**Sweeping radar dish kit on a driven display turntable**

**Who needs it, and why**
- School suppliers want a project kit that shows how a radar finds things. Pupils from 14 build it, then it goes on display.
- It is a cordless dish head that sweeps on a column, on a driven turntable.

**What it must do**
- The head turns without end, one sweep in 7 s or less.
- The turntable turns slowly under it, once in 20 to 30 s.
- It beeps at a book held up in front of the dish, 1 m away. The dish must do real work in this.
- The head runs 45 minutes on a charge.
- The radar lifts off the turntable and runs on a bare desk.

**Limits**
- Height: 235 mm at most.
- All moving parts and the supply plug stay within a 220 mm circle.
- Mass: 400 g at most, for postage.
- It stays upright and whole under a finger's push of 20 N, square into the dish at its rim or down on the back of the head.
- Indoor use on dusty desks.

**What it connects to**
- The head charges from any USB-C lead.
- The turntable takes the schools' 5 V, 1 A plug-in supply: barrel plug 5.5 x 2.1 mm, centre plus, grip up to 12.5 mm thick.

**Building and upkeep**
- Hand tools, glue and a soldering iron only. No part needs machining by the school.
- A worn cell is changed without soldering.

**Volume and price**
- 200 kits a year.
- 80 euros to the supplier. There is no budget for tooling that 200 a year can't repay.

**The maker**
- A small workshop with a lathe, a mill, a router, a laser cutter, several kinds of 3D printer and an electronics bench. It buys mouldings, sheet metal, castings and catalogue parts outside.

**Design reasoning**

**What the brief comes down to**

Two turning joints stand one above the other, and the upper one turns without end. The motors have little to do; a pupil's finger sets the structure. The head's rearmost corner ends up 64 mm from the axis, so 20 N there puts 20 x 0.064 = 1.3 N·m on everything below. Square into the dish's upper rim, the push passes the lower bearing at 130 mm: 20 x 0.13 = 2.6 N·m. The 400 g limit leaves little room for ballast.

**Getting power and signals to a head that never stops**

1. *The head carries everything it needs.* A slip ring could feed it from the base, but it adds a costly part, and the radar must also run on a bare desk. So cell, charger, converter and controller ride in the head, and no wire crosses either joint.

2. *The head's motor hangs upside down.* In the column, a motor with a 28 mm can would need a much thicker column, and its leads would have to reach the turning controller. Here the shaft is keyed in the column and the can turns with the head. A 28BYJ-48 geared stepper gives 0.034 N·m at 10 rpm, one sweep in 6 s. The head weighs about 120 g on a PTFE washer. At a friction of 0.2 and a mean radius of 6.4 mm it needs 1.2 N x 0.2 x 6.4 mm = 1.5 mN·m.

3. *The motor's own bush guides the head.* This is the weakest choice here. A push on the rear corner, less the washer's support 8 mm out, puts 20 x 0.056 = 1.1 N·m on a small plain bush, and one at the dish's upper rim 1.2 N·m. A bearing pair spaced as in the base stands 28 mm high. On this column that would make the kit 237.5 mm high, over the limit. A shorter column would fit, but two more bearings and their housing still go against the price. The risk is too great for a 20 N push: the head must get that pair, round the column below the set screw so that the kit grows no taller, in a housing with a hole for the screw's key, and I test it. A 6802's 15 mm bore doesn't pass the 18 mm column, so the pair needs a larger bore or the column a thinner top.

**A dish that does real work**

4. *Ultrasound at the focus.* An infrared sensor would ignore the dish. A 40 kHz transducer looks into a paraboloid 114 mm across and 24.6 mm deep, whose focal length is 57² / (4 x 24.6) = 33 mm. A three-legged horn holds it there. Both joints may turn while it listens: an echo from 1 m takes 5.8 ms, and at 75 degrees a second that is 0.4 degrees.

5. *Fixed at 45 degrees.* A tilting dish needs a third drive. Fixed, it looks at things held up above the desk and misses low ones. A 20 N push at the rim puts 20 x 56 mm = 1.12 N·m on the 10 mm stem pin, or 11 MPa, so dish and stem are printed solid. Whether the layers hold at the pin's sharp shoulder isn't shown; a printed stem must be bent with 1.12 N·m.

**A turntable that carries a tall load**

6. *Ball bearings and a ring gear.* A motor straight under the platter would give only 0.034 N·m, no more than the head's motor can push back, and its bush would take the tipping load. Instead a 20-tooth pinion drives an 80-tooth internal ring under the platter. At 90 percent efficiency that gives 0.034 x 4 x 0.9 = 0.12 N·m at 2.5 rpm. Two 6802 bearings, 23 mm apart, share the tipping moment: at most 2.6 N·m / 23 mm = 113 N each, small against their static rating of about 800 N.

7. *A steel dowel joins column and platter.* It is 6 x 40 mm. Even if it took the whole 2.6 N·m alone, it would see 123 MPa, half of plain steel's yield at about 250 MPa. Three small screws hold the foot's ring down; with them out, the radar lifts off.

8. *Stance in place of ballast.* Six pads on a 63 mm radius put the tipping lines 54.6 mm from the axis.

**Power budget**

9. The head draws at most 1.3 W. A 300 mAh cell gives about 1 Wh before the controller stops at 3.4 V, so 1 / 1.3 = 0.77 h. At 3.4 V the cell gives less than 1.3 / 3.4 = 0.38 A, against 0.6 A allowed, and the slide switch is rated 0.5 A. The turntable takes 0.16 A of its 1 A supply.

**Making 200 a year**

10. *Printing, not moulding.* Suppose a mould for the drum costs 6,000 euros: over 600 kits that is 10 euros each, for one piece of eleven. So these eleven are filament-printed, and this shapes them:
- PETG for base and head; white PLA for dish and horn.
- Bearing seats stand upright on the bed and are used as printed. Six small crush ribs grip the upper bearing, and the lower one slides in.
- Side holes for the supply plug and the dish's spigot have gabled tops and need no support.
- Motor housing, rack and dish are printed on supports.
- The head's frame is split into housing and rack, so that each prints in its own best direction.

Other making:
- The cover disc is laser-cut from 0.5 mm PET.
- Two FR4 boards are etched and soldered.

Bought: two steppers, two bearings, charger, converter, cell, transducer, buzzer, switches, plugs, dowel, screws, nuts, washer and pads.

**Leads**

- The head motor's lead loops behind and between the housing's two cheeks and comes up through a window in the slope.
- The base motor's lead runs through two eyes by the drum's wall, clear of the gears.
- Spare loops let charger and converter be soldered outside the rack.
- The transducer's lead has a plug and passes a hole beside the stem, so the dish comes off for access to the controller.

**Order of assembly**

1. Press the upper bearing into the drum. Fit driver board, rocker switch and motor, connect the plugs and push on the pinion.
2. Glue the dowel into the platter and lower the platter into mesh.
3. From below, fit spacer, lower bearing, cap and screw, then the pads. Run the turntable by itself.
4. Lay on cover disc and foot, and drive the three ring screws.
5. Screw the head's motor into its housing. Glue on rack and dish socket, and drop the nut into the socket.
6. Thread the wires, solder charger and converter outside their mouths and slide them in. Solder the switch.
7. Screw on the controller, and connect its plugs. Glue horn and transducer into the dish, clamp its stem in the socket and plug in its lead.
8. Plug in the cell and slide it home. Try a charge, then bond the charger with two epoxy beads.
9. Drop the nut into the column, lay on the washer, lower the head and tighten the set screw.

**Check against the brief**

- Endless sweep in 7 s: met, 6 s on the column.
- Turntable once in 20 to 30 s: met, 24 s.
- Book at 1 m: to be tested, with the dish and without it, to show its work.
- 45 minutes: 46 by estimate; to be tested.
- Lifts off and runs alone: met. On its own ring it tips more easily.
- Height 235 mm: met, 209.5 mm.
- 220 mm circle: met. The dish sweeps 190 mm, and the supply plug reaches 98 mm from the axis.
- 400 g: missed. Drum and platter 140 g, head 120 g, foot 25 g, base motor 37 g, bearings and dowel 23 g, cover disc 15 g and the turntable's board and small parts about 20 g make 380 g; stand, clutch and head bearings bring it to 435 g. Drum and platter need walls, floor and disc of 1 mm in place of 1.6 mm, which saves about 39 g; to be weighed with all parts.
- 20 N push: missed.
  - Pushed at the dish's lower rim, the kit may slide but doesn't tip, as the line of force meets the desk inside the pads. At the upper rim about 2 N tips the kit. At the rim's side about 4 N does, and that already twists the head motor's gears with 4 x 0.7 x 56 mm = 0.16 N·m, against the 0.034 N·m they drive with. A clutch that slips at 0.02 N·m must go between shaft and column, with the set screw gripping the clutch and not the shaft; whether both fit in the column is to be checked.
  - At the head's rear corner the tipping moment, 20 N x 9 mm, about equals what the weight resists.
  - The head motor's bush is loaded beyond its purpose.
  - About 7 N on the platter's edge also tips the kit.
  - The upper rim's push meets the desk 194 mm from the axis, so drum and ring need a fixed stand with tipping lines at 160 mm: 20 N x 0.7 x 34 mm = 0.48 N·m tips, 3.4 N x 160 mm = 0.54 N·m holds. Stand, clutch and head bearings, with 55 g between them, aren't in the model below yet, and all three hold up its release.
- Dust: the platter overhangs the drum and a cap closes the bearing tower from below; to be tested.
- Barrel plug: met; the inlet is 13 mm for a 12.5 mm grip, and the socket 5.5 x 2.1 mm. The board must take its centre pin as plus.
- Any USB-C lead: to be tested with leads that have USB-C at both ends. For these the charger must have a 5.1 kΩ resistor on each CC pin. The cell must be charged with both switches off.
- Hand tools only: met, if the boards come with their firmware loaded.
- Cell changed without soldering: met, if the new cell comes with its keyed plug fitted. The charger comes out only by cutting its epoxy.
- 200 a year: not shown; the print hours per kit must be worked out.
- 80 euros: not costed; parts and labour must be priced before release. Printing without tooling, catalogue modules and two equal motors serve it; stand, clutch and head bearings add to it.

design.py (build123d, millimetres) builds the pieces and their assembly, and ends with product, the parts list, where each made piece names the folder of its shop programs. Its other words: bodies: what moves as one, the first standing still; joins: how the copies of a body hold; joints: a tree, each at 0 in the pose drawn; holds_by: the pair that keeps a setting, or hand, or load; flexible: thin and springy; couples: gears, screws, belts and cables; cables: drawn only; order: each copy with the way it comes from, and how far; show: about six seconds of the product at work; in_place: wound, tied or threaded where it sits; yearly: how many are made in a year; spec: the ratings, loads, sizes and flows of such a product; drives: what moves each axis; tools: tool points with their payload. Part 1 of 2:

FILE: design.py
"""Desktop radar dish kit: a cordless head that sweeps on a column, on a driven display turntable."""
import math

from build123d import *


UP = (Align.CENTER, Align.CENTER, Align.MIN)
DOWN = (Align.CENTER, Align.CENTER, Align.MAX)
FACETS = 24  # the silver parts are prisms with flat facets
LEAD_IN = 0.4
PUSH, SLIDE = 0.1, 0.2  # printed clearance a side

# Geared stepper 28BYJ-48, 5 V; its face lies on z = 0 and its can on the -y side of the shaft
CAN_D, CAN_H, CAN_OFFSET = 28, 19, 8
EAR_PITCH, EAR_W, EAR_T, EAR_HOLE = 35, 7, 0.8, 4.2
BOSS_D, BOSS_H = 9, 1.5
SHAFT_D, SHAFT_L, FLATS, FLATS_L = 5, 10, 3, 6
CAP_W, CAP_H, CAP_OUT = 14.6, 16, 17
CAN_ROOM = 0.4  # behind the can, so that the ears seat first
LEAD_Z = -2  # where the five leads leave the cap
MOTOR_NM, MOTOR_RPM = 0.034, 10  # pull-in torque at slow speed, and working speed; at the shaft, after 32/9 x 22/11 x 26/9 x 31/10 = 63.68 to 1 in the can

# Tapping screws: diameter, length, head diameter, head height; pilot and clearance holes
BIG_SCREW, BIG_PILOT, BIG_CLEAR = (3, 10, 7, 0.8), 2.4, 3.4  # a wide, thin head covers the motor's ear holes
RACK_SCREW, BOARD_SCREW, SMALL_PILOT, SMALL_CLEAR = (2.2, 9.5, 4.2, 1.8), (2.2, 6.5, 4.2, 1.8), 1.7, 2.4
FOOT_SCREW_D, FOOT_SCREW_L, FOOT_PILOT = 2, 8, 1.6  # countersunk, with heads twice their diameter
SPINDLE_SCREW_D, SPINDLE_SCREW_L = 3, 16  # countersunk too
SET_SCREW_D, SET_SCREW_L, NUT_FLATS, NUT_H = 3, 5, 5.5, 2.4  # tightened to 0.1 N m
SMALL_BOSS_D = 5.5

# Drum; its +x points to the supply plug
DRUM_D, DRUM_Z, DRUM_TOP, DRUM_WALL = 139, 1.2, 38.4, 1.6
DRUM_ANGLE = 70
FLOOR_T, RIBS, RIB_ANGLE, RIB_T, RIB_H = 1.6, 3, 60, 2, 6
PADS, PAD_D, PAD_H, PAD_R = 6, 8, 2.2, 63  # the tipping lines lie 54.6 from the axis, beyond the tail's box
PLUG_WAY_W, PLUG_WAY_L = 6.4, 9.8  # an opening that passes a motor's plug end on
EYE_R, EYE_Z = 61, 15
BEARING_BORE, BEARING_D, BEARING_W, INNER_RING_D = 15, 24, 5, 17.9  # 6802
LOW_SEAT_D, TOP_SEAT_D, SPINDLE_D = BEARING_D + 2 * PUSH, BEARING_D + 2 * SLIDE, BEARING_BORE - PUSH  # all used as printed
CRUSH_RIBS, CRUSH_RIB_D, CRUSH = 6, 1.6, 0.04  # they grip the upper bearing: this much a side as drawn, about 0.1 as printed
TOWER_D, TOWER_BORE, LOW_BEARING_Z, TOP_BEARING_Z = 28.5, 22, 8, 31
BEARING_FLOAT = 0.4  # the lower outer ring slides in a seat this much too deep, so that the cap can't preload the balls
BASE_MOTOR_ANGLE, BASE_MOTOR_Z, POST_D, CRADLE_WALL = 120, 28, 7, 2
BASE_BOARD_L, BASE_BOARD_X, BASE_BOARD_Z = 44, 42, 7.8
BASE_BOARD_HOLES = [(x, y) for x in (-18.5, 18.5) for y in (-15.5, 15.5)]
INLET_D = 13  # passes plug grips of up to 12.5
ROCKER_ANGLE, ROCKER_Z = 35, 18  # the platter's switch, in the wall beside the plug

# Platter and its gears
PLATTER_D, PLATTER_T, PLATTER_TOP, COVER_T = 165, 1.6, 41, 0.5
MODULE, PINION_TEETH, RING_TEETH = 1, 20, 80
BACKLASH, TIP_CLEARANCE = 0.4, 0.5  # the mesh bears 0.5 on its centres; cradle, spindle and print stray 0.3 together
GEAR_RIM_D, GEAR_H, PINION_H = 89, 7, 6.8  # the pinion ends 0.6 under the platter, which keeps it on its shaft
CENTRES = MODULE * (RING_TEETH - PINION_TEETH) / 2
RATIO = RING_TEETH / PINION_TEETH
SPINDLE_END, SPINDLE_CAP_T, SPACER_D = LOW_BEARING_Z + 0.6, 3.6, 19  # the spindle ends short, so that its cap clamps
DOWEL_D, DOWEL_L, DOWEL_Z = 6, 40, 23  # stands in the spindle; it centres cover disc and foot, and takes the column's bending

# Foot and column
FOOT_Z, FOOT_ANGLE = PLATTER_TOP + COVER_T, 46
RING_OD, RING_ID, RING_T = 100, 88, 2.2
HUB_D, HUB_H, SPOKE_T, SPOKES = 28, 11, 3, 3
COLUMN_D, COLUMN_H = 18, 56
FOOT_SCREW_R, FOOT_SCREW_ANGLE = (RING_OD + RING_ID) / 4, 180 / SPOKES
WASHER_OD, WASHER_ID, WASHER_T = 16, 9.5, 1
SET_SCREW_DOWN, NUT_OUT = SHAFT_L - FLATS_L / 2 - WASHER_T, 6.2  # under the column's top; the nut's outer face from the axis

# Motor housing with its cheeks
HOUSING_Z = FOOT_Z + COLUMN_H + WASHER_T
HOUSING_D, HOUSING_H, CAP_SLOT_W, CAP_SLOT_H = 46.5, 20.6, 17.5, 17
CHEEK_GAP, CHEEK_T, CHEEK_H, CHEEK_BACK, SKIRT_T = 15, 3, 37.8, -16, 1.2
PANEL_DEPTH, PANEL_BORDER, PANEL_UNDER_DECK = 0.8, 1.3, 6.5
RAMP_W, RAMP_T = 30, 1.6

# Rack; its x runs down the slope from the tail's top edge, its z along the dish's axis
SLOPE, RACK_X, RACK_Z = 45, -36.8, 183.5
RACK_W, RACK_H, DECK_T, DECK_L, TAPER_FROM = 45, 16.4, 2, 83.6, 60
LIP_T, LIP_H, LIP_FROM, LIP_TO, LIP_END = 2.5, 5.8, 11.3, 53, 57
CELL_SLOT = (26, -18.7, 19.9, -6.9, -2.3)  # depth, then y and z from and to; room for the cell to swell
BOOST_SLOT = (17.4, -18, 16.8, -13.9, -8.5)
SIDE_POCKET = (8, 18.5, 21.2, -14.3, -8.6)
BAY_RIGHT, BAY_LEFT, BAY_BOTTOM = -14.3, 16.6, -34.8
BAY_MID, BAY_OPEN, BAY_END, BAY_LIP, BAY_WALL = -24.9, 14.6, 12.2, 1.2, 2
BAY_BEHIND = 2.2  # behind the charger, for its soldered wires as it slides in
NOTCH_W, NOTCH_L, NOTCH_OFF = 2.6, 1.8, 3  # two notches at the bay's left end, each side of its middle, pass the cell's wires
WIRE_HOLE_D, LOW_HOLE, HIGH_HOLE = 3.6, (8, -25), (11.8, -20)
BAY_WINDOW = [(4.4, -28), (13.8, -18.6), (4.4, -18.6)]  # in the bay's left wall, wide enough for tweezers
RIGHT_WAY, RIGHT_WAY_D, LEFT_WAY, LEFT_WAY_D = (10, -18.4), 5.6, (6.3, 19.6), 3.2
WINDOW_AT = (60.5, -2.6)  # for the motor's lead
RAIL_H, RAIL_W, PIN_POCKET = 0.6, 2.5, 1.2
SENSOR_SOCKET_AT, GUIDE_T, GUIDE_H = (66, 14), 1.2, 2  # the mouth of the sensor's socket, between two guides on the deck
RACK_HOLES, RACK_BOSS_H = [(47, -7.3), (47, 7.3)], 7.2
TAIL_Z = HOUSING_Z + HOUSING_H + CHEEK_H

# Dish, along the rack's z
DISH_X, SOCKET_D, SOCKET_H = 74.8, 18.5, 19.4
SPIGOT_D, STEM_PIN_D, STEM_PIN_L = 13, 10, 11
STEM_SCREW_ANGLE, STEM_SCREW_DOWN, DIMPLE = 45, 6, 0.8  # from downhill; under the socket's mouth; the screw's seat in the stem
STEM_NUT_OUT, NUT_WALL, NUT_BOSS_W = 8.6, 2.8, 9.7  # the nut's outer face from the axis, the wall that it bears on, and that wall's width
STEM_D, STEM_H = 12, 9
DISH_D, DISH_DEPTH, DISH_T = 114, 24.6, 1.6
DISH_HUB_D = 32  # the bowl's middle is filled flat, to carry the rim's load into the stem
FOCUS = round(STEM_H + DISH_T + (DISH_D / 2) ** 2 / (4 * DISH_DEPTH), 1)
LEAD_ANGLE, LEAD_R, LEAD_WAY_D = 85, 10, 5.6  # a hole beside the stem passes the sensor's lead with its plug
HORN_SEAT, HORN_PIN_D, HORN_PIN_L, HORN_COLLAR_D = 12.6, 6, 7, 8.5
HORN_RING_H, HORN_WALL, HORN_LEDGE, LEGS, LEG_T = 7, 1.8, 1, 3, 2.4
SENSOR_D, SENSOR_H, SENSOR_PITCH, SENSOR_PIN_L = 9.9, 7.1, 5, 2  # 40 kHz transducer, its pins clipped

# Boards and what stands on them
BOARD_L, BOARD_W, BOARD_T, BOARD_CORNER = 52, 38, 1.6, 1
XH_PITCH, XH_W, XH_H, XH_MATED, XH_HOLE, XH_PIN, XH_PIN_L = 2.5, 5.75, 7, 9.8, 0.95, 0.64, 3.4  # JST XH
XH_ROW, SUPPLY_XH_X, MOTOR_XH_X, BASE_XH_X = -14, 29.25, 43, 1
ROCKER_XH_AT = (9, 13)
LEAD_PITCH, LEAD_SOCKET, LEAD_PLUG, LEAD_PLUG_OUT = 1.25, (9, 5.3, 4), (4, 4.2, 3.2), 1.2  # PicoBlade wire-to-wire pair: length, width, height
BUZZER_AT, BUZZER_D, BUZZER_H, BUZZER_PITCH, LEAD_HOLE = (12, 11.5), 12, 9.5, 7.6, 1
SENSOR_PADS = [(2.5, 16.5 - k * 2.54) for k in range(2)]  # ground, signal
JACK_FRONT, JACK_AXIS, JACK_DEEP = 13.7, 6.5, 9.5  # barrel socket 5.5 x 2.1
JACK_X = BASE_BOARD_L / 2 + 1 - JACK_FRONT
JACK_TABS = [(0, 0, 90), (6, 0, 90), (3, 4.7, 0)]  # centre pin, sleeve, switch: x, y, angle
PLUG_GRIP_D, PLUG_GRIP_L, PLUG_RELIEF_L, SUPPLY_LEAD_D = 9.5, 21, 12, 3.4
CHARGER_L, CHARGER_W, MODULE_T = 26, 17, 1.2
USB_W, USB_H, USB_L, USB_OUT = 9, 3.2, 7.4, 1.2  # USB-C receptacle
CHARGER_PAD_X, CHARGER_PADS = 1.5 - CHARGER_L / 2, {"OUT-": 5.8, "B-": 2.2, "B+": -2.2, "OUT+": -5.8}
BOOST_L, BOOST_W = 34, 17
BOOST_PADS = {"IN+": (-3, -15), "IN-": (3, -15), "OUT+": (-3, 15), "OUT-": (3, 15)}  # plated holes: input at the right end, output at the left
PAD_HOLE = 1.1
CELL_L, CELL_W, CELL_T, CELL_TAPE = 31, 25, 4, 8
FOAM_T, FOAM_W = 1.5, 3  # between the cell's end and its socket
SWITCH_L, SWITCH_W, SWITCH_H, SWITCH_PITCH, SWITCH_PIN, SWITCH_PIN_L, SWITCH_TRAVEL = 8.5, 3.7, 3.5, 2.5, (0.6, 0.4), 3, 2
SWITCH_AT, SWITCH_TILT, SWITCH_TURN = (-43, 23.3, 157.2), 16, 35
ROCKER_L, ROCKER_W, ROCKER_RIM, ROCKER_CUT_L, ROCKER_CUT_W, ROCKER_DEPTH = 15, 10.5, 1.5, 13.5, 8.5, 10.5
ROCKER_TILT, ROCKER_TABS, ROCKER_TAB_L = 11, (0, 5), 6
POWER_WIRE, THIN_WIRE = 1.4, 1

# Where the groups stand
DRUM = Location((0, 0, 0), (0, 0, DRUM_ANGLE))
BASE_MOTOR_IN_DRUM = Rot(0, 0, BASE_MOTOR_ANGLE) * Location((CENTRES, 0, BASE_MOTOR_Z), (0, 0, 90))
BASE_MOTOR = DRUM * BASE_MOTOR_IN_DRUM
BASE_BOARD = DRUM * Pos(BASE_BOARD_X, 0, BASE_BOARD_Z)
BASE_XH = BASE_BOARD * Pos(BASE_XH_X, XH_ROW, BOARD_T)
ROCKER_XH = BASE_BOARD * Pos(*ROCKER_XH_AT, BOARD_T)
ROCKER_IN_DRUM = Rot(0, 0, ROCKER_ANGLE) * Location(Plane((DRUM_D / 2, 0, ROCKER_Z), x_dir=(0, 0, 1), z_dir=(1, 0, 0)))
ROCKER = DRUM * ROCKER_IN_DRUM
JACK = BASE_BOARD * Pos(JACK_X, 0, BOARD_T)
PLUG = JACK * Location((JACK_FRONT, 0, JACK_AXIS), (0, 90, 0))
PLATTER = Location((0, 0, PLATTER_TOP), (0, 0, FOOT_ANGLE))
FOOT = PLATTER * Pos(0, 0, COVER_T)
KEY_IN_FOOT = Location((0, 0, COLUMN_H), (0, 0, -90 - FOOT_ANGLE))  # the column's top; the shaft's flats face along y
SET_SCREW_IN_FOOT = KEY_IN_FOOT * Location((0, 0, -SET_SCREW_DOWN), (-90, 0, 0))  # from the axis outward
HEAD_MOTOR = Pos(0, 0, HOUSING_Z) * Rot(0, 0, 90) * Rot(180, 0, 0)
RACK = Location((RACK_X, 0, RACK_Z), (0, SLOPE, 0))
RACK_IN_HOUSING = Pos(0, 0, -HOUSING_Z) * RACK
BOARD = RACK * Pos(0, 0, RAIL_H)
SUPPLY_XH = BOARD * Pos(SUPPLY_XH_X, XH_ROW, BOARD_T)
MOTOR_XH = BOARD * Pos(MOTOR_XH_X, XH_ROW, BOARD_T)
CHARGER = RACK * Location(Plane((BAY_LIP + MODULE_T, BAY_END - CHARGER_L / 2, BAY_MID), x_dir=(0, -1, 0), z_dir=(-1, 0, 0)))
BOOST = RACK * Pos(BOOST_SLOT[0] - BOOST_W / 2, (BOOST_SLOT[1] + BOOST_SLOT[2]) / 2, BOOST_SLOT[3])
CELL = RACK * Pos(CELL_SLOT[0] / 2, CELL_SLOT[1] + 0.5 + CELL_L / 2, CELL_SLOT[3])
FOAM = CELL * Pos(7, CELL_L / 2, CELL_T / 2)
CELL_SOCKET = FOAM * Pos(0, FOAM_T + LEAD_SOCKET[1] / 2, 0)  # slides in and out with the cell
SENSOR_SOCKET = RACK * Pos(*SENSOR_SOCKET_AT, LEAD_SOCKET[2] / 2)
SWITCH = Location(SWITCH_AT, (180 + SWITCH_TILT, 0, SWITCH_TURN))
SWITCH_IN_RACK = RACK.inverse() * SWITCH
DISH = RACK * Pos(DISH_X, 0, SOCKET_H)
DISH_SOCKET = RACK * Location((DISH_X, 0, 0), (0, 0, STEM_SCREW_ANGLE - 90))
STEM_SCREW_IN_SOCKET = Location((0, 0, SOCKET_H - STEM_SCREW_DOWN), (-90, 0, 0))  # from the axis outward
STEM_SCREW_IN_DISH = DISH.inverse() * DISH_SOCKET * STEM_SCREW_IN_SOCKET
HORN = DISH * Location((0, 0, HORN_SEAT), (0, 0, LEAD_ANGLE))
SENSOR = HORN * Pos(0, 0, FOCUS - HORN_SEAT)
EARS = [(side * EAR_PITCH / 2, -CAN_OFFSET) for side in (-1, 1)]


def polar(radius, degrees):
    return radius * math.cos(math.radians(degrees)), radius * math.sin(math.radians(degrees))


def at(place, x, y, z):
    return (place * Pos(x, y, z)).position


def way(place, x, y, z):
    return at(place, x, y, z) - place.position


def tail_x(z):
    """Where the tail's level underside lies along the rack, at the rack's height z."""
    return (RACK_Z - TAIL_Z + z * math.cos(math.radians(SLOPE))) / math.sin(math.radians(SLOPE))


def slope_z(x, under):
    """Height over the housing's underside, at x, of the plane that lies so far under the deck's top."""
    return RACK_Z - HOUSING_Z - (x - RACK_X) * math.tan(math.radians(SLOPE)) - under / math.cos(math.radians(SLOPE))


def slope_x(z, under):
    return (slope_z(0, under) - z) / math.tan(math.radians(SLOPE))


def xh_pins(ways):
    """Pin 1 first."""
    return [((ways - 1) / 2 - k) * XH_PITCH for k in range(ways)]


def gear_outline(teeth, root, tip, thicker):
    """Involute teeth of 20 degrees between two radii, one of them on +x."""
    pitch = MODULE * teeth / 2
    base = pitch * math.cos(math.radians(20))
    involute = lambda r: math.tan(math.acos(base / r)) - math.acos(base / r)
    half = lambda r: math.degrees((math.pi * MODULE / 2 + thicker) / (2 * pitch) + involute(pitch) - involute(max(r, base)))
    low, step = max(root, base), 360 / teeth
    with BuildSketch(mode=Mode.PRIVATE) as outline:
        with BuildLine():
            for k in range(teeth):
                for side in (-1, 1):
                    ThreePointArc(*[polar(r, k * step + side * half(r)) for r in (low, (low + tip) / 2, tip)])
                    if root < low:
                        Line(*[polar(r, k * step + side * half(low)) for r in (root, low)])
                ThreePointArc(*[polar(tip, k * step + side * half(tip)) for side in (-1, 0, 1)])
                ThreePointArc(*[polar(root, k * step + a) for a in (half(root), step / 2, step - half(root))])
        make_face()
    return outline.sketch


def shaft_socket(shift=0):
    """A push fit on the 28BYJ-48's shaft, keyed by its two flats; shift moves the play to the +y flat."""
    with BuildSketch(mode=Mode.PRIVATE) as socket:
        Circle(SHAFT_D / 2 + PUSH)
        with Locations((0, shift)):
            Rectangle(2 * SHAFT_D, FLATS + 2 * PUSH, mode=Mode.INTERSECT)
    return socket.sketch


def lying_hole(diameter):
    """A hole with a gable on its +x side, which prints without support."""
    r = diameter / 2
    with BuildSketch(mode=Mode.PRIVATE) as hole:
        Circle(r)
        Polygon(polar(r, -45), (1.1 * r, -0.31 * r), (1.1 * r, 0.31 * r), polar(r, 45), align=None)
    return hole.sketch


def nut_slot(out, down):
    """A set screw's nut drops in from z = 0 until its middle lies so far down; it bears on the wall at y = out."""
    with BuildPart(mode=Mode.PRIVATE) as slot:
        with Locations((0, out, 0)):
            Box(NUT_FLATS + 2 * PUSH, NUT_H + 2 * PUSH, down + 3.4, align=(Align.CENTER, Align.MAX, Align.MAX))
    return slot.part


def round_edges(part, radius, z):
    return [e for e in part.edges().filter_by(GeomType.CIRCLE) if abs(e.radius - radius) < 1e-3 and abs(e.arc_center.Z - z) < 1e-3]


# ---------------------------------------------------------------- turntable
def make_drum():
    floor, low_seat, top_seat, inner = DRUM_Z + FLOOR_T, LOW_SEAT_D / 2, TOP_SEAT_D / 2, DRUM_D / 2 - DRUM_WALL
    tower_top, ledge = TOP_BEARING_Z + BEARING_W, LOW_BEARING_Z + BEARING_W + BEARING_FLOAT
    grip, cradle, cradle_h = BEARING_D / 2 - CRUSH, CAN_D / 2 + PUSH, BASE_MOTOR_Z - EAR_T - floor
    with BuildPart() as drum:
        with BuildSketch(Plane.XZ):  # wall, floor and the tower with its two bearing seats
            Polygon((low_seat, DRUM_Z), (DRUM_D / 2, DRUM_Z), (DRUM_D / 2, DRUM_TOP), (inner, DRUM_TOP), (inner, floor), (TOWER_D / 2, floor),
                    (TOWER_D / 2, tower_top), (top_seat, tower_top), (top_seat, TOP_BEARING_Z), (TOWER_BORE / 2, TOP_BEARING_Z),
                    (TOWER_BORE / 2, ledge + 1.2), (low_seat - 0.2, ledge), (low_seat, ledge), align=None)
        revolve(axis=Axis.Z)
        chamfer(round_edges(drum, low_seat, DRUM_Z) + round_edges(drum, DRUM_D / 2, DRUM_Z), LEAD_IN)
        with Locations((0, 0, TOP_BEARING_Z)), PolarLocations(grip + CRUSH_RIB_D / 2, CRUSH_RIBS):
            Cylinder(CRUSH_RIB_D / 2, BEARING_W, align=UP)
        with Locations((0, 0, tower_top)):  # one lead-in over seat and ribs
            Cone(grip - 0.2, top_seat + LEAD_IN, 1, align=DOWN, mode=Mode.SUBTRACT)
        with BuildSketch(Plane.XY.offset(floor)):  # three ribs take the tower's load to the wall and its pads
            with PolarLocations((low_seat + DRUM_D / 2) / 2, RIBS, RIB_ANGLE):
                Rectangle(DRUM_D / 2 - low_seat - 2, RIB_T)
        extrude(amount=RIB_H)
        for k in range(RIBS):  # on each rib an eye keeps the motor's lead down, clear of the gears
            half, low, high = PLUG_WAY_W / 2, EYE_Z - PLUG_WAY_L / 2, EYE_Z + PLUG_WAY_L / 2
            with BuildSketch(Plane.XZ.rotated((0, 0, RIB_ANGLE + k * 360 / RIBS))):
                with Locations((EYE_R - half - 3, floor)):
                    Rectangle(inner + 0.5 - (EYE_R - half - 3), high + half + 2 - floor, align=Align.MIN)
                Polygon((EYE_R - half, low), (EYE_R + half, low), (EYE_R + half, high), (EYE_R, high + half), (EYE_R - half, high), align=None, mode=Mode.SUBTRACT)
            extrude(amount=RIB_T / 2, both=True)
        with Locations((0, 0, DRUM_Z)), PolarLocations(PAD_R, PADS):  # seats of the rubber feet
            Cylinder(PAD_D / 2 + 2, PAD_H - DRUM_Z + FLOOR_T, align=UP)
            Cylinder(PAD_D / 2 + SLIDE, PAD_H - DRUM_Z, align=UP, mode=Mode.SUBTRACT)
        # A cradle round the 28BYJ-48's can sets the gears' centres, and its slot clocks the cap; the screws only hold the ears down on two posts
        with Locations(BASE_MOTOR_IN_DRUM * Pos(0, 0, -EAR_T)):
            with Locations(*EARS):
                Cylinder(POST_D / 2, cradle_h, align=DOWN)
            with Locations((0, -CAN_OFFSET)):
                Cylinder(cradle + CRADLE_WALL, cradle_h, align=DOWN)
                CounterSinkHole(cradle, cradle + LEAD_IN, cradle_h, 90)
                Box(CAP_W + 2 * SLIDE, CAP_OUT, CAP_H + CAN_ROOM, align=(Align.CENTER, Align.MAX, Align.MAX), mode=Mode.SUBTRACT)
            with Locations(*EARS):
                CounterSinkHole(BIG_PILOT / 2, BIG_PILOT / 2 + LEAD_IN, BIG_SCREW[1] + 0.5, 90)
        with Locations(*[(BASE_BOARD_X + x, y, BASE_BOARD_Z) for x, y in BASE_BOARD_HOLES]):  # board posts
            Cylinder(SMALL_BOSS_D / 2, BASE_BOARD_Z - floor, align=DOWN)
            CounterSinkHole(SMALL_PILOT / 2, SMALL_PILOT / 2 + 0.3, BOARD_SCREW[1] - BOARD_T + 0.7, 90)
        with BuildSketch(Plane((inner - 1, 0, BASE_BOARD_Z + BOARD_T + JACK_AXIS), x_dir=(0, 0, 1), z_dir=(1, 0, 0))):  # inlet of the supply plug
            add(lying_hole(INLET_D))
        extrude(amount=DRUM_WALL + 2, mode=Mode.SUBTRACT)
        with Locations(ROCKER_IN_DRUM):  # cut-out of a 15 x 10.5 rocker switch, lengthened for this wall
            Box(ROCKER_CUT_L + 2 * PUSH, ROCKER_CUT_W, 2 * DRUM_WALL, align=DOWN, mode=Mode.SUBTRACT)
    return drum.part


def make_platter():
    """Its top face lies on z = 0."""
    spindle, end, shoulder = SPINDLE_D / 2, SPINDLE_END - PLATTER_TOP, TOP_BEARING_Z + BEARING_W - PLATTER_TOP
    pitch, rib_end = MODULE * RING_TEETH / 2, DRUM_D / 2 - DRUM_WALL - 2
    with BuildPart() as platter:
        with BuildSketch(Plane.XZ):  # disc, and the spindle with its shoulder
            Polygon((0, 0), (0, end), (spindle, end), (spindle, shoulder), (INNER_RING_D / 2, shoulder), (INNER_RING_D / 2, shoulder + 1),
                    (TOWER_D / 2, -PLATTER_T), (PLATTER_D / 2, -PLATTER_T), (PLATTER_D / 2, 0), align=None)
        revolve(axis=Axis.Z)
        chamfer(round_edges(platter, spindle, end) + round_edges(platter, PLATTER_D / 2, 0), LEAD_IN)
        with BuildSketch(Plane.XY.offset(-PLATTER_T)):  # internal ring gear
            Circle(GEAR_RIM_D / 2)
            add(gear_outline(RING_TEETH, pitch - 0.85 * MODULE, pitch + MODULE + TIP_CLEARANCE, BACKLASH / 2), mode=Mode.SUBTRACT)
        extrude(amount=-GEAR_H)
        with BuildSketch(Plane.XY.offset(-PLATTER_T)):  # ribs
            with PolarLocations((GEAR_RIM_D / 2 - 0.5 + rib_end) / 2, 2 * SPOKES):
                Rectangle(rib_end - GEAR_RIM_D / 2 + 0.5, PLATTER_T)
        extrude(amount=-3)
        with PolarLocations(FOOT_SCREW_R, SPOKES, FOOT_SCREW_ANGLE):  # bosses of the foot's screws
            Cylinder(SMALL_BOSS_D / 2, PLATTER_T + GEAR_H - 1, align=DOWN)
            Hole(FOOT_PILOT / 2, FOOT_SCREW_L - RING_T + 0.5)
        with Locations(Location((0, 0, end), (180, 0, 0))):  # pilot of the cap's screw
            CounterSinkHole(BIG_PILOT / 2, BIG_PILOT / 2 + LEAD_IN, LOW_BEARING_Z - SPINDLE_CAP_T + SPINDLE_SCREW_L - SPINDLE_END + 0.8, 90)
        CounterSinkHole(DOWEL_D / 2 + PUSH, DOWEL_D / 2 + PUSH + LEAD_IN, PLATTER_TOP - DOWEL_Z, 90)  # the dowel is glued in
    return platter.part


def make_cover_disc():
    with BuildPart() as cover:
        with BuildSketch():
            Circle(PLATTER_D / 2)
            Circle(DOWEL_D / 2 + SLIDE, mode=Mode.SUBTRACT)
            with PolarLocations(FOOT_SCREW_R, SPOKES, FOOT_SCREW_ANGLE):
                Circle(SMALL_CLEAR / 2, mode=Mode.SUBTRACT)
        extrude(amount=COVER_T)
    return cover.part


def make_pinion():
    pitch = MODULE * PINION_TEETH / 2
    with BuildPart() as pinion:
        extrude(gear_outline(PINION_TEETH, pitch - 1.4 * MODULE, pitch + MODULE, -BACKLASH / 2), PINION_H)
        extrude(shaft_socket(), PINION_H, mode=Mode.SUBTRACT)
        chamfer(pinion.faces().sort_by(Axis.Z)[0].inner_wires()[0].edges(), 0.3)
    return pinion.part


def make_spindle_cap():
    with BuildPart() as cap:
        Cylinder(INNER_RING_D / 2, SPINDLE_CAP_T, align=DOWN)
        with Locations((0, 0, -BEARING_FLOAT)):  # its flange runs clear of the outer ring, and closes the tower against dust
            Cylinder(LOW_SEAT_D / 2 - 0.5, SPINDLE_CAP_T - BEARING_FLOAT, align=DOWN)
        chamfer(cap.edges().group_by(Axis.Z)[0], LEAD_IN)
        with Locations(Location((0, 0, -SPINDLE_CAP_T), (180, 0, 0))):
            CounterSinkHole(BIG_CLEAR / 2, SPINDLE_SCREW_D, SPINDLE_CAP_T, 90)
    return cap.part


def make_bearing_spacer():
    """Lies between the two inner rings, so that the cap clamps both against the spindle's shoulder."""
    bore = BEARING_BORE / 2 + SLIDE
    with BuildPart() as spacer:
        Cylinder(SPACER_D / 2, TOP_BEARING_Z - LOW_BEARING_Z - BEARING_W, align=UP)
        Hole(bore)
        chamfer([e for e in spacer.edges().filter_by(GeomType.CIRCLE) if abs(e.radius - bore) < 1e-3], 0.3)
    return spacer.part


def make_turntable_board():
    with BuildPart() as board:
        with BuildSketch():
            RectangleRounded(BASE_BOARD_L, BOARD_W, BOARD_CORNER)
            with Locations(*BASE_BOARD_HOLES):
                Circle(SMALL_CLEAR / 2, mode=Mode.SUBTRACT)
            with Locations(*[(BASE_XH_X + x, XH_ROW) for x in xh_pins(5)]):
                Circle(XH_HOLE / 2, mode=Mode.SUBTRACT)
            with Locations(*[(ROCKER_XH_AT[0] + x, ROCKER_XH_AT[1]) for x in xh_pins(2)]):
                Circle(LEAD_HOLE / 2, mode=Mode.SUBTRACT)
            for x, y, angle in JACK_TABS:
                with Locations((JACK_X + x, y)):
                    SlotOverall(3, 1, rotation=angle, mode=Mode.SUBTRACT)
        extrude(amount=BOARD_T)
    return board.part


# ---------------------------------------------------------------- foot and head
def make_foot():
    with BuildPart() as foot:
        with BuildSketch():
            RegularPolygon(RING_OD / 2, FACETS)
            RegularPolygon(RING_ID / 2, FACETS, mode=Mode.SUBTRACT)
        extrude(amount=RING_T)
        for diameter, height in ((HUB_D, HUB_H), (COLUMN_D, COLUMN_H)):
            with BuildSketch():
                RegularPolygon(diameter / 2, FACETS)
            extrude(amount=height)
        for k in range(SPOKES):
            with BuildSketch(Plane.XZ.rotated((0, 0, k * 360 / SPOKES))):
                Polygon((HUB_D / 2 - 1, 0), (RING_ID / 2, 0), (RING_ID / 2, RING_T), (HUB_D / 2, HUB_H), (HUB_D / 2 - 1, HUB_H), align=None)
            extrude(amount=SPOKE_T / 2, both=True)
        with Locations((0, 0, RING_T)), PolarLocations(FOOT_SCREW_R, SPOKES, FOOT_SCREW_ANGLE):
            CounterSinkHole(FOOT_SCREW_D / 2 + PUSH, FOOT_SCREW_D, RING_T, 90)
        with Locations(Rot(180, 0, 0)):  # it lifts off the platter's dowel once the ring's three screws are out
            CounterSinkHole(DOWEL_D / 2 + PUSH, DOWEL_D / 2 + PUSH + 2 * LEAD_IN, DOWEL_Z + DOWEL_L - FOOT_Z + 1, 90)
        # Socket of the 28BYJ-48: room for the boss, the round of the shaft, then its flats
        bore, boss_room, round_end = SHAFT_D / 2 + PUSH, BOSS_H - WASHER_T + 0.5, SHAFT_L - FLATS_L - WASHER_T + 0.4
        with Locations((0, 0, COLUMN_H)):
            CounterBoreHole(bore, BOSS_D / 2 + 0.3, boss_room, round_end)
        chamfer(round_edges(foot, bore, COLUMN_H - boss_room), LEAD_IN)
        with BuildSketch(Plane(KEY_IN_FOOT)):
            add(shaft_socket(PUSH))
        extrude(amount=WASHER_T - SHAFT_L - 0.6, mode=Mode.SUBTRACT)
        with Locations((0, 0, COLUMN_H - round_end)):
            Cone(FLATS / 2 - 0.2, bore - 0.2, 1, align=DOWN, mode=Mode.SUBTRACT)
        # A set screw, in a nut that drops in from the top, presses the shaft on its far flat
        add(KEY_IN_FOOT * nut_slot(NUT_OUT, SET_SCREW_DOWN), mode=Mode.SUBTRACT)
        with Locations(SET_SCREW_IN_FOOT):
            Cylinder(SET_SCREW_D / 2 + SLIDE, COLUMN_D, align=UP, mode=Mode.SUBTRACT)
    return foot.part


def make_motor_housing():
    """Its underside lies on z = 0. Two cheeks carry the ramp that the rack is screwed to."""
    top, outer, under = HOUSING_H + CHEEK_H, CHEEK_GAP / 2 + CHEEK_T, DECK_T + RAMP_T
    toe, land = (RACK_IN_HOUSING * Pos(DECK_L, 0, -DECK_T)).position, slope_x(top - 1, under)
    heel = toe.X - (toe.Z - HOUSING_H) * math.tan(math.radians(SLOPE)) - SKIRT_T
    ears = [(-CAN_OFFSET, x) for x, _ in EARS]
    with BuildPart() as housing:
        with BuildSketch():
            RegularPolygon(HOUSING_D / 2, FACETS)
        extrude(amount=HOUSING_H)
        with BuildSketch(Plane.XZ.offset(CHEEK_GAP / 2), Plane.XZ.offset(-outer)):  # cheeks
            Polygon((CHEEK_BACK, HOUSING_H), (heel, HOUSING_H), (heel, slope_z(heel, under)), (land, top - 1), (land, top), (CHEEK_BACK, top), align=None)
        extrude(amount=CHEEK_T)
        with BuildSketch(Plane.XZ):  # ramp, with a skirt from its toe down to the housing
            Polygon((land, top), (land, top - 1), (heel, slope_z(heel, under)), (heel, HOUSING_H), (heel + SKIRT_T, HOUSING_H), (toe.X, toe.Z), (slope_x(top, DECK_T), top), align=None)
        extrude(amount=RAMP_W / 2, both=True)
        with Locations(RACK_IN_HOUSING * Pos(0, 0, -DECK_T)):  # bosses, cable window and the socket's hole
            with Locations(*RACK_HOLES):
                Cylinder(SMALL_BOSS_D / 2, RACK_BOSS_H, align=DOWN)
                CounterSinkHole(SMALL_PILOT / 2, SMALL_PILOT / 2 + 0.3, RACK_BOSS_H - 1.2, 90)
            with Locations(WINDOW_AT):
                Box(PLUG_WAY_W, PLUG_WAY_L, RAMP_T, align=DOWN, mode=Mode.SUBTRACT)
            with Locations((DISH_X, 0)):
                Hole(SPIGOT_D / 2 + PUSH, RAMP_T)
        with Locations((RACK_IN_HOUSING * Pos(WINDOW_AT[0] - PLUG_WAY_W / 2, WINDOW_AT[1], -under)).position):  # a level lintel bridges the window
            Box(2, PLUG_WAY_L, 1.6, mode=Mode.SUBTRACT)
        left, low = CHEEK_BACK + PANEL_BORDER, HOUSING_H + PANEL_BORDER
        with BuildSketch(Plane.XZ.offset(outer - PANEL_DEPTH), Plane.XZ.offset(-outer)):  # sunk panels
            Polygon((left, low), (heel, low), (heel, slope_z(heel, PANEL_UNDER_DECK)), (left, slope_z(left, PANEL_UNDER_DECK)), align=None)
        extrude(amount=PANEL_DEPTH, mode=Mode.SUBTRACT)
        # Seat of the 28BYJ-48: can, ears and the slot for its cap
        with Locations(Location((-CAN_OFFSET, 0, 0), (180, 0, 0))):
            CounterBoreHole(CAN_D / 2 + SLIDE, CAN_D / 2 + SLIDE + LEAD_IN, EAR_T, CAN_H + CAN_ROOM)
        with Locations((-CAN_OFFSET, 0, 0)):
            Box(EAR_W + 2 * SLIDE, HOUSING_D, EAR_T, align=UP, mode=Mode.SUBTRACT)
            Box(HOUSING_D, CAP_SLOT_W, CAP_SLOT_H, align=(Align.MAX, Align.CENTER, Align.MIN), mode=Mode.SUBTRACT)
        with Locations(*[Location((x, y, EAR_T), (180, 0, 0)) for x, y in ears]):
            CounterSinkHole(BIG_PILOT / 2, BIG_PILOT / 2 + LEAD_IN, HOUSING_H - EAR_T, 90)
    return housing.part


def make_rack():
    """The deck's top lies on z = 0 and the tail's end face on x = 0."""
    half, groove = RACK_W / 2, CHARGER_W / 2 + SLIDE
    with BuildPart() as rack:
        with BuildSketch():  # deck
            Polygon((0, -half), (TAPER_FROM, -half), (DECK_L, -RAMP_W / 2), (DECK_L, RAMP_W / 2), (TAPER_FROM, half), (0, half), align=None)
        extrude(amount=-DECK_T)
        with BuildSketch(Plane.XZ):  # box of the two slots
            Polygon((0, -RACK_H), (tail_x(-RACK_H), -RACK_H), (tail_x(-DECK_T), -DECK_T), (0, -DECK_T), align=None)
        extrude(amount=half, both=True)
        with BuildSketch(Plane.XZ.offset(-BAY_LEFT)):  # charger's bay
            Polygon((0, BAY_BOTTOM), (tail_x(BAY_BOTTOM), BAY_BOTTOM), (tail_x(-RACK_H), -RACK_H), (0, -RACK_H), align=None)
        extrude(amount=BAY_LEFT - BAY_RIGHT)
        with BuildSketch(Plane.XZ.offset(half - LIP_T), Plane.XZ.offset(-half)):  # lips beside the controller
            Polygon((LIP_FROM, 0), (LIP_END, 0), (LIP_TO, LIP_H), (LIP_FROM, LIP_H), align=None)
        extrude(amount=LIP_T)
        with BuildSketch():  # rails and pads under the controller
            with Locations(*[(BOARD_L / 2, side * (half - LIP_T - RAIL_W / 2)) for side in (-1, 1)]):
                Rectangle(BOARD_L, RAIL_W)
            with Locations(*RACK_HOLES):
                Circle(SMALL_BOSS_D / 2)
        extrude(amount=RAIL_H)
        mouth, middle = SENSOR_SOCKET_AT
        rear, beside = mouth - LEAD_SOCKET[0], LEAD_SOCKET[1] / 2 + PUSH
        with BuildSketch(Plane.XZ.offset(beside - middle), Plane.XZ.offset(-beside - GUIDE_T - middle)):  # guides of the sensor's socket
            Polygon((rear, 0), (mouth, 0), (mouth, GUIDE_H), (rear + GUIDE_H, GUIDE_H), align=None)
        extrude(amount=GUIDE_T)
        for depth, y0, y1, z0, z1 in (CELL_SLOT, BOOST_SLOT):  # their mouths face uphill, and weight keeps cell and converter home
            with Locations((0, y0, z0)):
                Box(depth, y1 - y0, z1 - z0, align=Align.MIN, mode=Mode.SUBTRACT)
        chamfer([edge for slot in rack.faces().sort_by(Axis.X)[0].inner_wires() for edge in slot.edges()], 0.3)
        depth, y0, y1, z0, z1 = SIDE_POCKET
        with Locations((0, y0, z0)):
            Box(depth, y1 - y0, z1 - z0, align=Align.MIN, mode=Mode.SUBTRACT)
        # The charger slides in from the right, behind two lips, with its four wires already soldered on
        back, low, high = BAY_LIP + MODULE_T, BAY_MID - BAY_OPEN / 2, BAY_MID + BAY_OPEN / 2
        roof, roof_half = back + BAY_BEHIND, groove - BAY_BEHIND
        with BuildSketch(Plane.XZ.offset(-BAY_END)):
            Polygon((0, low), (BAY_LIP, low), (BAY_LIP, BAY_MID - groove), (back, BAY_MID - groove), (roof, BAY_MID - roof_half),
                    (roof, BAY_MID + roof_half), (back, BAY_MID + groove), (BAY_LIP, BAY_MID + groove), (BAY_LIP, high), (0, high), align=None)
        extrude(amount=BAY_END - BAY_RIGHT, mode=Mode.SUBTRACT)
        with BuildSketch(Plane.XZ.offset(BAY_WALL - BAY_LEFT)):  # room for the wires and their slack behind it
            Polygon((back, low), (tail_x(low) - BAY_WALL, low), (tail_x(high) - BAY_WALL, high), (back, high), align=None)
        extrude(amount=BAY_LEFT - BAY_RIGHT - 2 * BAY_WALL, mode=Mode.SUBTRACT)
        with Locations(*[(0, BAY_END, BAY_MID + side * NOTCH_OFF) for side in (-1, 1)]):
            Box(back, NOTCH_L, NOTCH_W, align=(Align.MIN, Align.MIN, Align.CENTER), mode=Mode.SUBTRACT)
        with BuildSketch(Plane.XZ.offset(-BAY_RIGHT - BAY_WALL)):
            with Locations(LOW_HOLE, HIGH_HOLE):
                Circle(WIRE_HOLE_D / 2)
        with BuildSketch(Plane.XZ.offset(-BAY_LEFT)):
            Polygon(*BAY_WINDOW, align=None)
        extrude(amount=BAY_WALL, mode=Mode.SUBTRACT)
        with Locations((*RIGHT_WAY, RAIL_H)):  # wire ways past the slots' ends
            Hole(RIGHT_WAY_D / 2, RACK_H + RAIL_H)
        with Locations((*LEFT_WAY, CELL_SLOT[4])):
            Cylinder(LEFT_WAY_D / 2, RACK_H + CELL_SLOT[4], align=DOWN, mode=Mode.SUBTRACT)
        with BuildSketch():  # room for the soldered ends under the controller
            with Locations(BUZZER_AT):
                Rectangle(BUZZER_PITCH + 3, 3)
            with Locations(SENSOR_PADS[1]):
                Rectangle(2.6, 7)
        extrude(amount=-PIN_POCKET, mode=Mode.SUBTRACT)
        with BuildSketch():  # through the deck: plug pins, motor lead, the socket's spigot
            for x, ways in ((SUPPLY_XH_X, 3), (MOTOR_XH_X, 5)):
                with Locations((x, XH_ROW)):
                    Rectangle(ways * XH_PITCH, 2)
            with Locations(WINDOW_AT):
                Rectangle(PLUG_WAY_W, PLUG_WAY_L)
            with Locations((DISH_X, 0)):
                add(lying_hole(SPIGOT_D + 2 * PUSH))
        extrude(amount=-DECK_T, mode=Mode.SUBTRACT)
        with Locations(*[(x, y, RAIL_H) for x, y in RACK_HOLES]):
            Hole(SMALL_CLEAR / 2, RAIL_H + DECK_T)
    return rack.part


def make_dish_socket():
    """Stands on the deck, its set screw along +y; its spigot pins the rack to the ramp."""
    bore, end = STEM_PIN_D / 2 + PUSH, -DECK_T - RAMP_T
    mouth = Pos(0, 0, SOCKET_H)
    with BuildPart() as socket:
        Cylinder(SOCKET_D / 2, SOCKET_H, align=UP)
        chamfer(round_edges(socket, SOCKET_D / 2, SOCKET_H), LEAD_IN)
        Cylinder(SPIGOT_D / 2, -end, align=DOWN)
        chamfer(round_edges(socket, SPIGOT_D / 2, end), LEAD_IN)
        with BuildSketch(Plane.XY.rotated((0, 0, 90 - STEM_SCREW_ANGLE))):  # the gable of the deck's hole clocks it
            add(lying_hole(SPIGOT_D))
        extrude(amount=SLIDE - DECK_T)
        # A set screw keeps the dish, which comes off to reach the controller once its lead is unplugged; the nut bears on a boss
        with Locations(mouth):
            Box(NUT_BOSS_W, STEM_NUT_OUT + NUT_WALL, 2 * STEM_SCREW_DOWN, align=(Align.CENTER, Align.MIN, Align.MAX))
            CounterSinkHole(bore, bore + 0.3, SOCKET_H - end, 90)
        add(mouth * nut_slot(STEM_NUT_OUT, STEM_SCREW_DOWN), mode=Mode.SUBTRACT)
        with Locations(STEM_SCREW_IN_SOCKET):
            Cylinder(SET_SCREW_D / 2 + SLIDE, SOCKET_D, align=UP, mode=Mode.SUBTRACT)
    return socket.part


def make_dish():
    """A paraboloid on a solid stem, whose shoulder lies on z = 0."""
    rim, hub, bore = DISH_D / 2, DISH_HUB_D / 2, HORN_PIN_D / 2 + PUSH
    with BuildPart() as dish:
        with BuildSketch(Plane.XZ):
            with BuildLine():
                back = Bezier((0, STEM_H), (rim / 2, STEM_H), (rim, STEM_H + DISH_DEPTH))
                face = Bezier((hub, HORN_SEAT), ((hub + rim) / 2, STEM_H + DISH_T + DISH_DEPTH * hub / rim), (rim - 0.8, STEM_H + DISH_DEPTH + DISH_T))
                Polyline(back @ 1, (rim, STEM_H + DISH_DEPTH + DISH_T), face @ 1)
                Polyline(back @ 0, (0, HORN_SEAT), face @ 0)
            make_face()
        revolve(axis=Axis.Z)
        Cylinder(STEM_D / 2, HORN_SEAT, align=UP)
        Cylinder(STEM_PIN_D / 2, STEM_PIN_L, align=DOWN)
        chamfer(round_edges(dish, STEM_PIN_D / 2, -STEM_PIN_L), LEAD_IN)
        with Locations((0, 0, HORN_SEAT)):  # seat of the horn's pin, and the way of the sensor's lead
            CounterSinkHole(bore, bore + LEAD_IN, HORN_PIN_L + 0.4, 90)
            with Locations(polar(LEAD_R, LEAD_ANGLE)):
                Hole(LEAD_WAY_D / 2, HORN_SEAT)
        with Locations(STEM_SCREW_IN_DISH * Pos(0, 0, STEM_PIN_D / 2)):
            Hole(BIG_CLEAR / 2, DIMPLE)
    return dish.part


def make_feed_horn():
    """Three legs hold the transducer with its face at the focus, looking into the dish, which throws its sound into a beam. The collar lies on z = 0."""
    collar, bore, seat = HORN_COLLAR_D / 2, SENSOR_D / 2 + PUSH, FOCUS - HORN_SEAT
    outside, mouth = bore + HORN_WALL, bore - 0.2 - HORN_LEDGE / 2
    with BuildPart() as horn:
        with BuildSketch(Plane.XZ):  # pin and collar, whose cone scatters the sound that would come straight back
            Polygon((0, -HORN_PIN_L), (HORN_PIN_D / 2, -HORN_PIN_L), (HORN_PIN_D / 2, 0), (collar, 0), (collar, 1), (0, 1 + collar), align=None)
        revolve(axis=Axis.Z)
        with BuildSketch(Plane.XZ):  # ring: a narrow land, then a slope that prints without support
            Polygon((mouth, seat - HORN_LEDGE), (outside, seat - HORN_LEDGE), (outside, seat + HORN_RING_H), (bore, seat + HORN_RING_H), (bore, seat), (bore - 0.2, seat), align=None)
        revolve(axis=Axis.Z)
        chamfer(round_edges(horn, HORN_PIN_D / 2, -HORN_PIN_L) + round_edges(horn, bore, seat + HORN_RING_H), 0.3)
        for k in range(LEGS):
            with BuildSketch(Plane.XZ.rotated((0, 0, k * 360 / LEGS))):
                Polygon((0, 0), (collar - 0.5, 0), (outside - 0.2, seat - HORN_LEDGE), (mouth + 0.1, seat - HORN_LEDGE), (0, 2 * collar), align=None)
            extrude(amount=LEG_T / 2, both=True)
    return horn.part


def make_controller_board():
    with BuildPart() as board:
        with BuildSketch():
            with Locations((BOARD_L / 2, 0)):
                RectangleRounded(BOARD_L, BOARD_W, BOARD_CORNER)
            with Locations(*RACK_HOLES):
                Circle(SMALL_CLEAR / 2, mode=Mode.SUBTRACT)
            with Locations(*[(MOTOR_XH_X + x, XH_ROW) for x in xh_pins(5)], *[(SUPPLY_XH_X + x, XH_ROW) for x in xh_pins(3)]):
                Circle(XH_HOLE / 2, mode=Mode.SUBTRACT)
            with Locations(*SENSOR_PADS, *[(BUZZER_AT[0] + side * BUZZER_PITCH / 2, BUZZER_AT[1]) for side in (-1, 1)]):
                Circle(LEAD_HOLE / 2, mode=Mode.SUBTRACT)
        extrude(amount=BOARD_T)
    return board.part


# ---------------------------------------------------------------- bought parts
def make_stepper_can():
    with BuildPart() as can:
        with Locations((0, -CAN_OFFSET, 0)):
            Cylinder(CAN_D / 2, CAN_H, align=DOWN)
        fillet(can.edges().group_by(Axis.Z)[0], 0.8)
        with BuildSketch():
            with Locations((0, -CAN_OFFSET)):
                SlotOverall(EAR_PITCH + EAR_W, EAR_W)
            with Locations(*EARS):
                Circle(EAR_HOLE / 2, mode=Mode.SUBTRACT)
        extrude(amount=-EAR_T)
        Cylinder(BOSS_D / 2, BOSS_H, align=UP)
        Cylinder(SHAFT_D / 2 + 0.05, 12, mode=Mode.SUBTRACT)  # the shaft's bush
    return can.part


def make_stepper_cap():
    with BuildPart() as cap:
        with Locations((0, -CAN_OFFSET - CAP_OUT / 2, -EAR_T)):
            Box(CAP_W, CAP_OUT, CAP_H, align=DOWN)
        fillet(cap.faces().sort_by(Axis.Y)[0].edges(), 0.8)
        with Locations((0, -CAN_OFFSET, 0)):
            Cylinder(CAN_D / 2, CAN_H, align=DOWN, mode=Mode.SUBTRACT)
        with Locations((0, -CAN_OFFSET - CAP_OUT, LEAD_Z)):  # mouth of the leads
            Box(5 * THIN_WIRE + 1, 1, THIN_WIRE + 0.4, mode=Mode.SUBTRACT)
    return cap.part


def make_stepper_shaft():
    with BuildPart() as shaft:
        with Locations((0, 0, SHAFT_L)):
            Cylinder(SHAFT_D / 2, SHAFT_L + 5.5, align=DOWN)
        chamfer(shaft.edges().group_by(Axis.Z)[-1], 0.3)
        with Locations(*[(0, side * (FLATS + SHAFT_D) / 2, SHAFT_L) for side in (-1, 1)]):
            Box(SHAFT_D, SHAFT_D, FLATS_L, align=DOWN, mode=Mode.SUBTRACT)
    return shaft.part


def ring(outside, inside, height):
    with BuildPart() as part:
        Cylinder(outside / 2, height, align=UP)
        Hole(inside / 2)
    return part.part


def make_bearing_inner():
    return ring(INNER_RING_D, BEARING_BORE, BEARING_W)


def make_bearing_outer():
    with BuildPart() as outer:  # with its balls and shields
        add(ring(BEARING_D, INNER_RING_D + 0.1, BEARING_W))
        with Locations((0, 0, 0), (0, 0, BEARING_W)):
            Cylinder(TOWER_BORE / 2 - 0.3, 0.6, mode=Mode.SUBTRACT)
    return outer.part


def make_thrust_washer():
    return ring(WASHER_OD, WASHER_ID, WASHER_T)


def make_desk_pad():
    with BuildPart() as pad:
        Cylinder(PAD_D / 2, PAD_H, align=DOWN)
        fillet(pad.edges().group_by(Axis.Z)[0], 0.7)
    return pad.part


def pan_screw(d, length, head, height):
    with BuildPart() as screw:
        with BuildSketch(Plane.XZ):
            with BuildLine():
                Polyline((head / 3, height), (0, height), (0, -length), (0.1 * d, -length), (d / 2, 0.8 * d - length), (d / 2, 0), (head / 2, 0), (head / 2, height / 2))
                RadiusArc((head / 2, height / 2), (head / 3, height), -0.6 * height)
            make_face()
        revolve(axis=Axis.Z)
        with Locations((0, 0, height)):  # cross recess
            Box(0.55 * head, 0.12 * head, height / 2, align=DOWN, mode=Mode.SUBTRACT)
            Box(0.12 * head, 0.55 * head, height / 2, align=DOWN, mode=Mode.SUBTRACT)
    return screw.part

def make_motor_screw():
    d, length, head, height = BIG_SCREW
    with BuildPart() as screw:
        with BuildSketch(Plane.XZ):
            Polygon((0, height), (0, -length), (0.1 * d, -length), (d / 2, 0.8 * d - length), (d / 2, 0), (head / 2, 0), (head / 2, height), align=None)
        revolve(axis=Axis.Z)
        fillet(round_edges(screw, head / 2, height), height / 2)
        with Locations((0, 0, height)):  # cross recess
            Box(2.6, 0.6, 1.4, align=DOWN, mode=Mode.SUBTRACT)
            Box(0.6, 2.6, 1.4, align=DOWN, mode=Mode.SUBTRACT)
    return screw.part


def make_rack_screw():
    return pan_screw(*RACK_SCREW)


def make_board_screw():
    return pan_screw(*BOARD_SCREW)


def sunk_screw(d, length):
    r, head = d / 2, d
    with BuildPart() as screw:
        with BuildSketch(Plane.XZ):
            Polygon((0, 0), (0, -length), (0.1, -length), (r, 1.2 * d - length), (r, r - head), (head, 0), align=None)
        revolve(axis=Axis.Z)
        Box(1.1 * d, d / 4, 0.35 * d, align=DOWN, mode=Mode.SUBTRACT)  # cross recess
        Box(d / 4, 1.1 * d, 0.35 * d, align=DOWN, mode=Mode.SUBTRACT)
    return screw.part


def make_foot_screw():
    return sunk_screw(FOOT_SCREW_D, FOOT_SCREW_L)


def make_spindle_screw():
    return sunk_screw(SPINDLE_SCREW_D, SPINDLE_SCREW_L)


def make_dowel():
    with BuildPart() as dowel:
        Cylinder(DOWEL_D / 2, DOWEL_L, align=UP)
        chamfer(dowel.edges().filter_by(GeomType.CIRCLE), 0.6)
    return dowel.part


def make_set_screw():
    with BuildPart() as screw:
        Cylinder(SET_SCREW_D / 2, SET_SCREW_L, align=DOWN)
        chamfer(screw.edges().group_by(Axis.Z)[0], 0.35)
        with BuildSketch():
            RegularPolygon(0.75, 6, major_radius=False)
        extrude(amount=-2, mode=Mode.SUBTRACT)
    return screw.part


def make_set_screw_nut():
    with BuildPart() as nut:
        with BuildSketch():
            RegularPolygon(NUT_FLATS / 2, 6, major_radius=False)
            Circle(SET_SCREW_D / 2, mode=Mode.SUBTRACT)
        extrude(amount=NUT_H)
    return nut.part


def xh_socket(ways):
    """JST XH upright header: pins on y = 0, two key slots in the wall on -y."""
    span = (ways - 1) * XH_PITCH
    with BuildPart() as socket:
        with Locations((0, 0.5, 0)):
            Box(span + 4.9, XH_W, XH_H, align=UP)
            with Locations((0, 0, XH_H)):
                Box(span + 3.4, XH_W - 1.5, XH_H - 2, align=DOWN, mode=Mode.SUBTRACT)
        with Locations(*[(side * span / 2, -2, XH_H) for side in (-1, 1)]):
            Box(1.2, 1, 4, align=DOWN, mode=Mode.SUBTRACT)
        with Locations(*[(x, 0, -XH_PIN_L) for x in xh_pins(ways)]):
            Box(XH_PIN, XH_PIN, XH_PIN_L + 6, align=UP)
    return socket.part


def xh_plug(ways):
    span = (ways - 1) * XH_PITCH
    with BuildPart() as plug:
        with Locations((0, 0.5, 2)):
            Box(span + 3.3, XH_W - 1.6, XH_MATED - 2, align=UP)
        with Locations((0, 0.5, XH_MATED)):  # finger flange
            Box(span + 4.8, XH_W - 1.6, 1, align=DOWN)
        with Locations(*[(side * span / 2, -1.9, XH_MATED) for side in (-1, 1)]):  # keys
            Box(1, 0.8, XH_MATED - 3.5, align=DOWN)
        with Locations(*[(x, 0, 2) for x in xh_pins(ways)]):
            Box(XH_PIN - 0.04, XH_PIN - 0.04, 4.5, align=UP, mode=Mode.SUBTRACT)  # the contacts grip the pins
        with Locations(*[(x, 0.3, XH_MATED) for x in xh_pins(ways)]):
            Box(1.8, 2.2, 0.5, align=DOWN, mode=Mode.SUBTRACT)
    return plug.part


def make_motor_socket():
    return xh_socket(5)


def make_motor_plug():
    return xh_plug(5)


def make_supply_socket():
    return xh_socket(3)


def make_supply_plug():
    return xh_plug(3)


def make_rocker_socket():
    return xh_socket(2)


def make_rocker_plug():
    return xh_plug(2)


def lead_plug_section(play):
    """A PicoBlade plug, seen along x: the two ribs on top let it in one way only."""
    _, wide, high = LEAD_PLUG
    with BuildSketch(mode=Mode.PRIVATE) as section:
        Rectangle(wide + play, high + play)
        with Locations((0, (high + play) / 2)):
            Rectangle(wide - 1.2 - play, 1.4, mode=Mode.SUBTRACT)
    return section.sketch


def make_lead_socket():
    """Its mouth lies on x = 0 and faces +x."""
    deep = LEAD_PLUG[0] - LEAD_PLUG_OUT
    with BuildPart() as socket:
        Box(*LEAD_SOCKET, align=(Align.MAX, Align.CENTER, Align.CENTER))
        with BuildSketch(Plane.YZ):
            add(lead_plug_section(0.1))
        extrude(amount=-deep, mode=Mode.SUBTRACT)
        with Locations(*[(-deep, side * LEAD_PITCH / 2, 0) for side in (-1, 1)]):
            Box(2, 0.32, 0.6, align=(Align.MIN, Align.CENTER, Align.CENTER))
    return socket.part


def make_lead_plug():
    """As it sits in its socket."""
    deep = LEAD_PLUG[0] - LEAD_PLUG_OUT
    with BuildPart() as plug:
        with BuildSketch(Plane.YZ.offset(-deep)):
            add(lead_plug_section(0))
        extrude(amount=LEAD_PLUG[0])
        with Locations(*[(-deep, side * LEAD_PITCH / 2, 0) for side in (-1, 1)]):
            Box(2.3, 0.28, 0.56, align=(Align.MIN, Align.CENTER, Align.CENTER), mode=Mode.SUBTRACT)  # the contacts grip the blades
    return plug.part


def make_rocker_housing():
    """The rim seats on z = 0; two wedges snap behind the wall."""
    end = ROCKER_CUT_L / 2 - 0.2
    with BuildPart() as housing:
        Box(ROCKER_L, ROCKER_W, ROCKER_RIM, align=UP)
        fillet(housing.edges().filter_by(Axis.Z), 1)
        chamfer(housing.faces().sort_by(Axis.Z)[-1].edges(), 0.5)
        Box(ROCKER_CUT_L - 0.3, ROCKER_CUT_W - 0.3, ROCKER_DEPTH, align=DOWN)
        with BuildSketch(Plane.XZ):
            Polygon((end, -1), (end, -6.8), (end + 0.75, -2.4), align=None)
            mirror(about=Plane.YZ)
        extrude(amount=1.9, both=True)
        with Locations((0, 0, ROCKER_RIM)):  # well and pivots of the rocker
            Box(ROCKER_CUT_L - 2.3, ROCKER_CUT_W - 1.7, 5.5, align=DOWN, mode=Mode.SUBTRACT)
        with Locations((0, 0, ROCKER_RIM / 2)):
            Cylinder(0.65, ROCKER_CUT_W - 0.8, rotation=(90, 0, 0), mode=Mode.SUBTRACT)
        with Locations(*[(x, 0, -ROCKER_DEPTH) for x in ROCKER_TABS]):
            Box(0.8, 2.8, ROCKER_TAB_L, align=DOWN)
    return housing.part


def make_rocker():
    """Tipped to off."""
    radius, vee = ROCKER_CUT_L / 2 - 1.3, ROCKER_RIM / 2 + 0.3
    top = vee + radius * math.tan(math.radians(ROCKER_TILT))
    with BuildPart() as rocker:
        with BuildSketch(Plane.XZ):
            with Locations(Location((0, ROCKER_RIM / 2), ROCKER_TILT)):
                Circle(radius)
                Polygon((0, vee), (-radius, top), (-radius, -2), (radius, -2), (radius, top), align=None, mode=Mode.INTERSECT)
        extrude(amount=ROCKER_CUT_W / 2 - 1, both=True)
        with Locations((0, 0, ROCKER_RIM / 2)):
            Cylinder(0.6, ROCKER_CUT_W - 0.9, rotation=(90, 0, 0))
    return rocker.part


def make_buzzer():
    with BuildPart() as buzzer:
        Cylinder(BUZZER_D / 2, BUZZER_H, align=UP)
        fillet(buzzer.edges().group_by(Axis.Z)[-1], 0.5)
        with Locations((0, 0, BUZZER_H)):
            Hole(1, 1.5)
        with GridLocations(BUZZER_PITCH, 1, 2, 1):  # leads, clipped
            Cylinder(0.3, BOARD_T + 0.8, align=DOWN)
    return buzzer.part


def make_barrel_socket():
    """The plug enters from +x; the centre pin's tab is at the origin."""
    with BuildPart() as jack:
        with Locations((JACK_FRONT, 0, 0)):
            Box(3.5, 9, 11, align=(Align.MAX, Align.CENTER, Align.MIN))
            Box(14.5, 9, JACK_AXIS, align=(Align.MAX, Align.CENTER, Align.MIN))
        with Locations(Location((JACK_FRONT, 0, JACK_AXIS), (0, 90, 0))):
            Cylinder(4, 14.5, align=DOWN)
            Cylinder(3.2, JACK_DEEP, align=DOWN, mode=Mode.SUBTRACT)
            with Locations((0, 0, -1)):
                Cylinder(1, JACK_DEEP, align=DOWN)
        for x, y, angle in JACK_TABS:
            with Locations((x, y, 0)):
                Box(2.4, 0.5, 7, rotation=(0, 0, angle))
    return jack.part


def make_barrel_plug():
    """Barrel 5.5 x 2.1 below z = 0, grip and ribbed bend relief above."""
    with BuildPart() as plug:
        Cylinder(PLUG_GRIP_D / 2, PLUG_GRIP_L, align=UP)
        fillet(plug.edges().group_by(Axis.Z)[-1], 1.5)
        with Locations((0, 0, PLUG_GRIP_L)):
            Cone(3.2, 2.4, PLUG_RELIEF_L, align=UP)
        for k in range(4):
            with Locations((0, 0, PLUG_GRIP_L + 1.5 + 2.6 * k)):
                add(ring(8, 4.2, 1), mode=Mode.SUBTRACT)
        Cylinder(2.75, JACK_DEEP, align=DOWN)
        Cylinder(0.99, JACK_DEEP, align=DOWN, mode=Mode.SUBTRACT)  # its contact grips the centre pin
    return plug.part
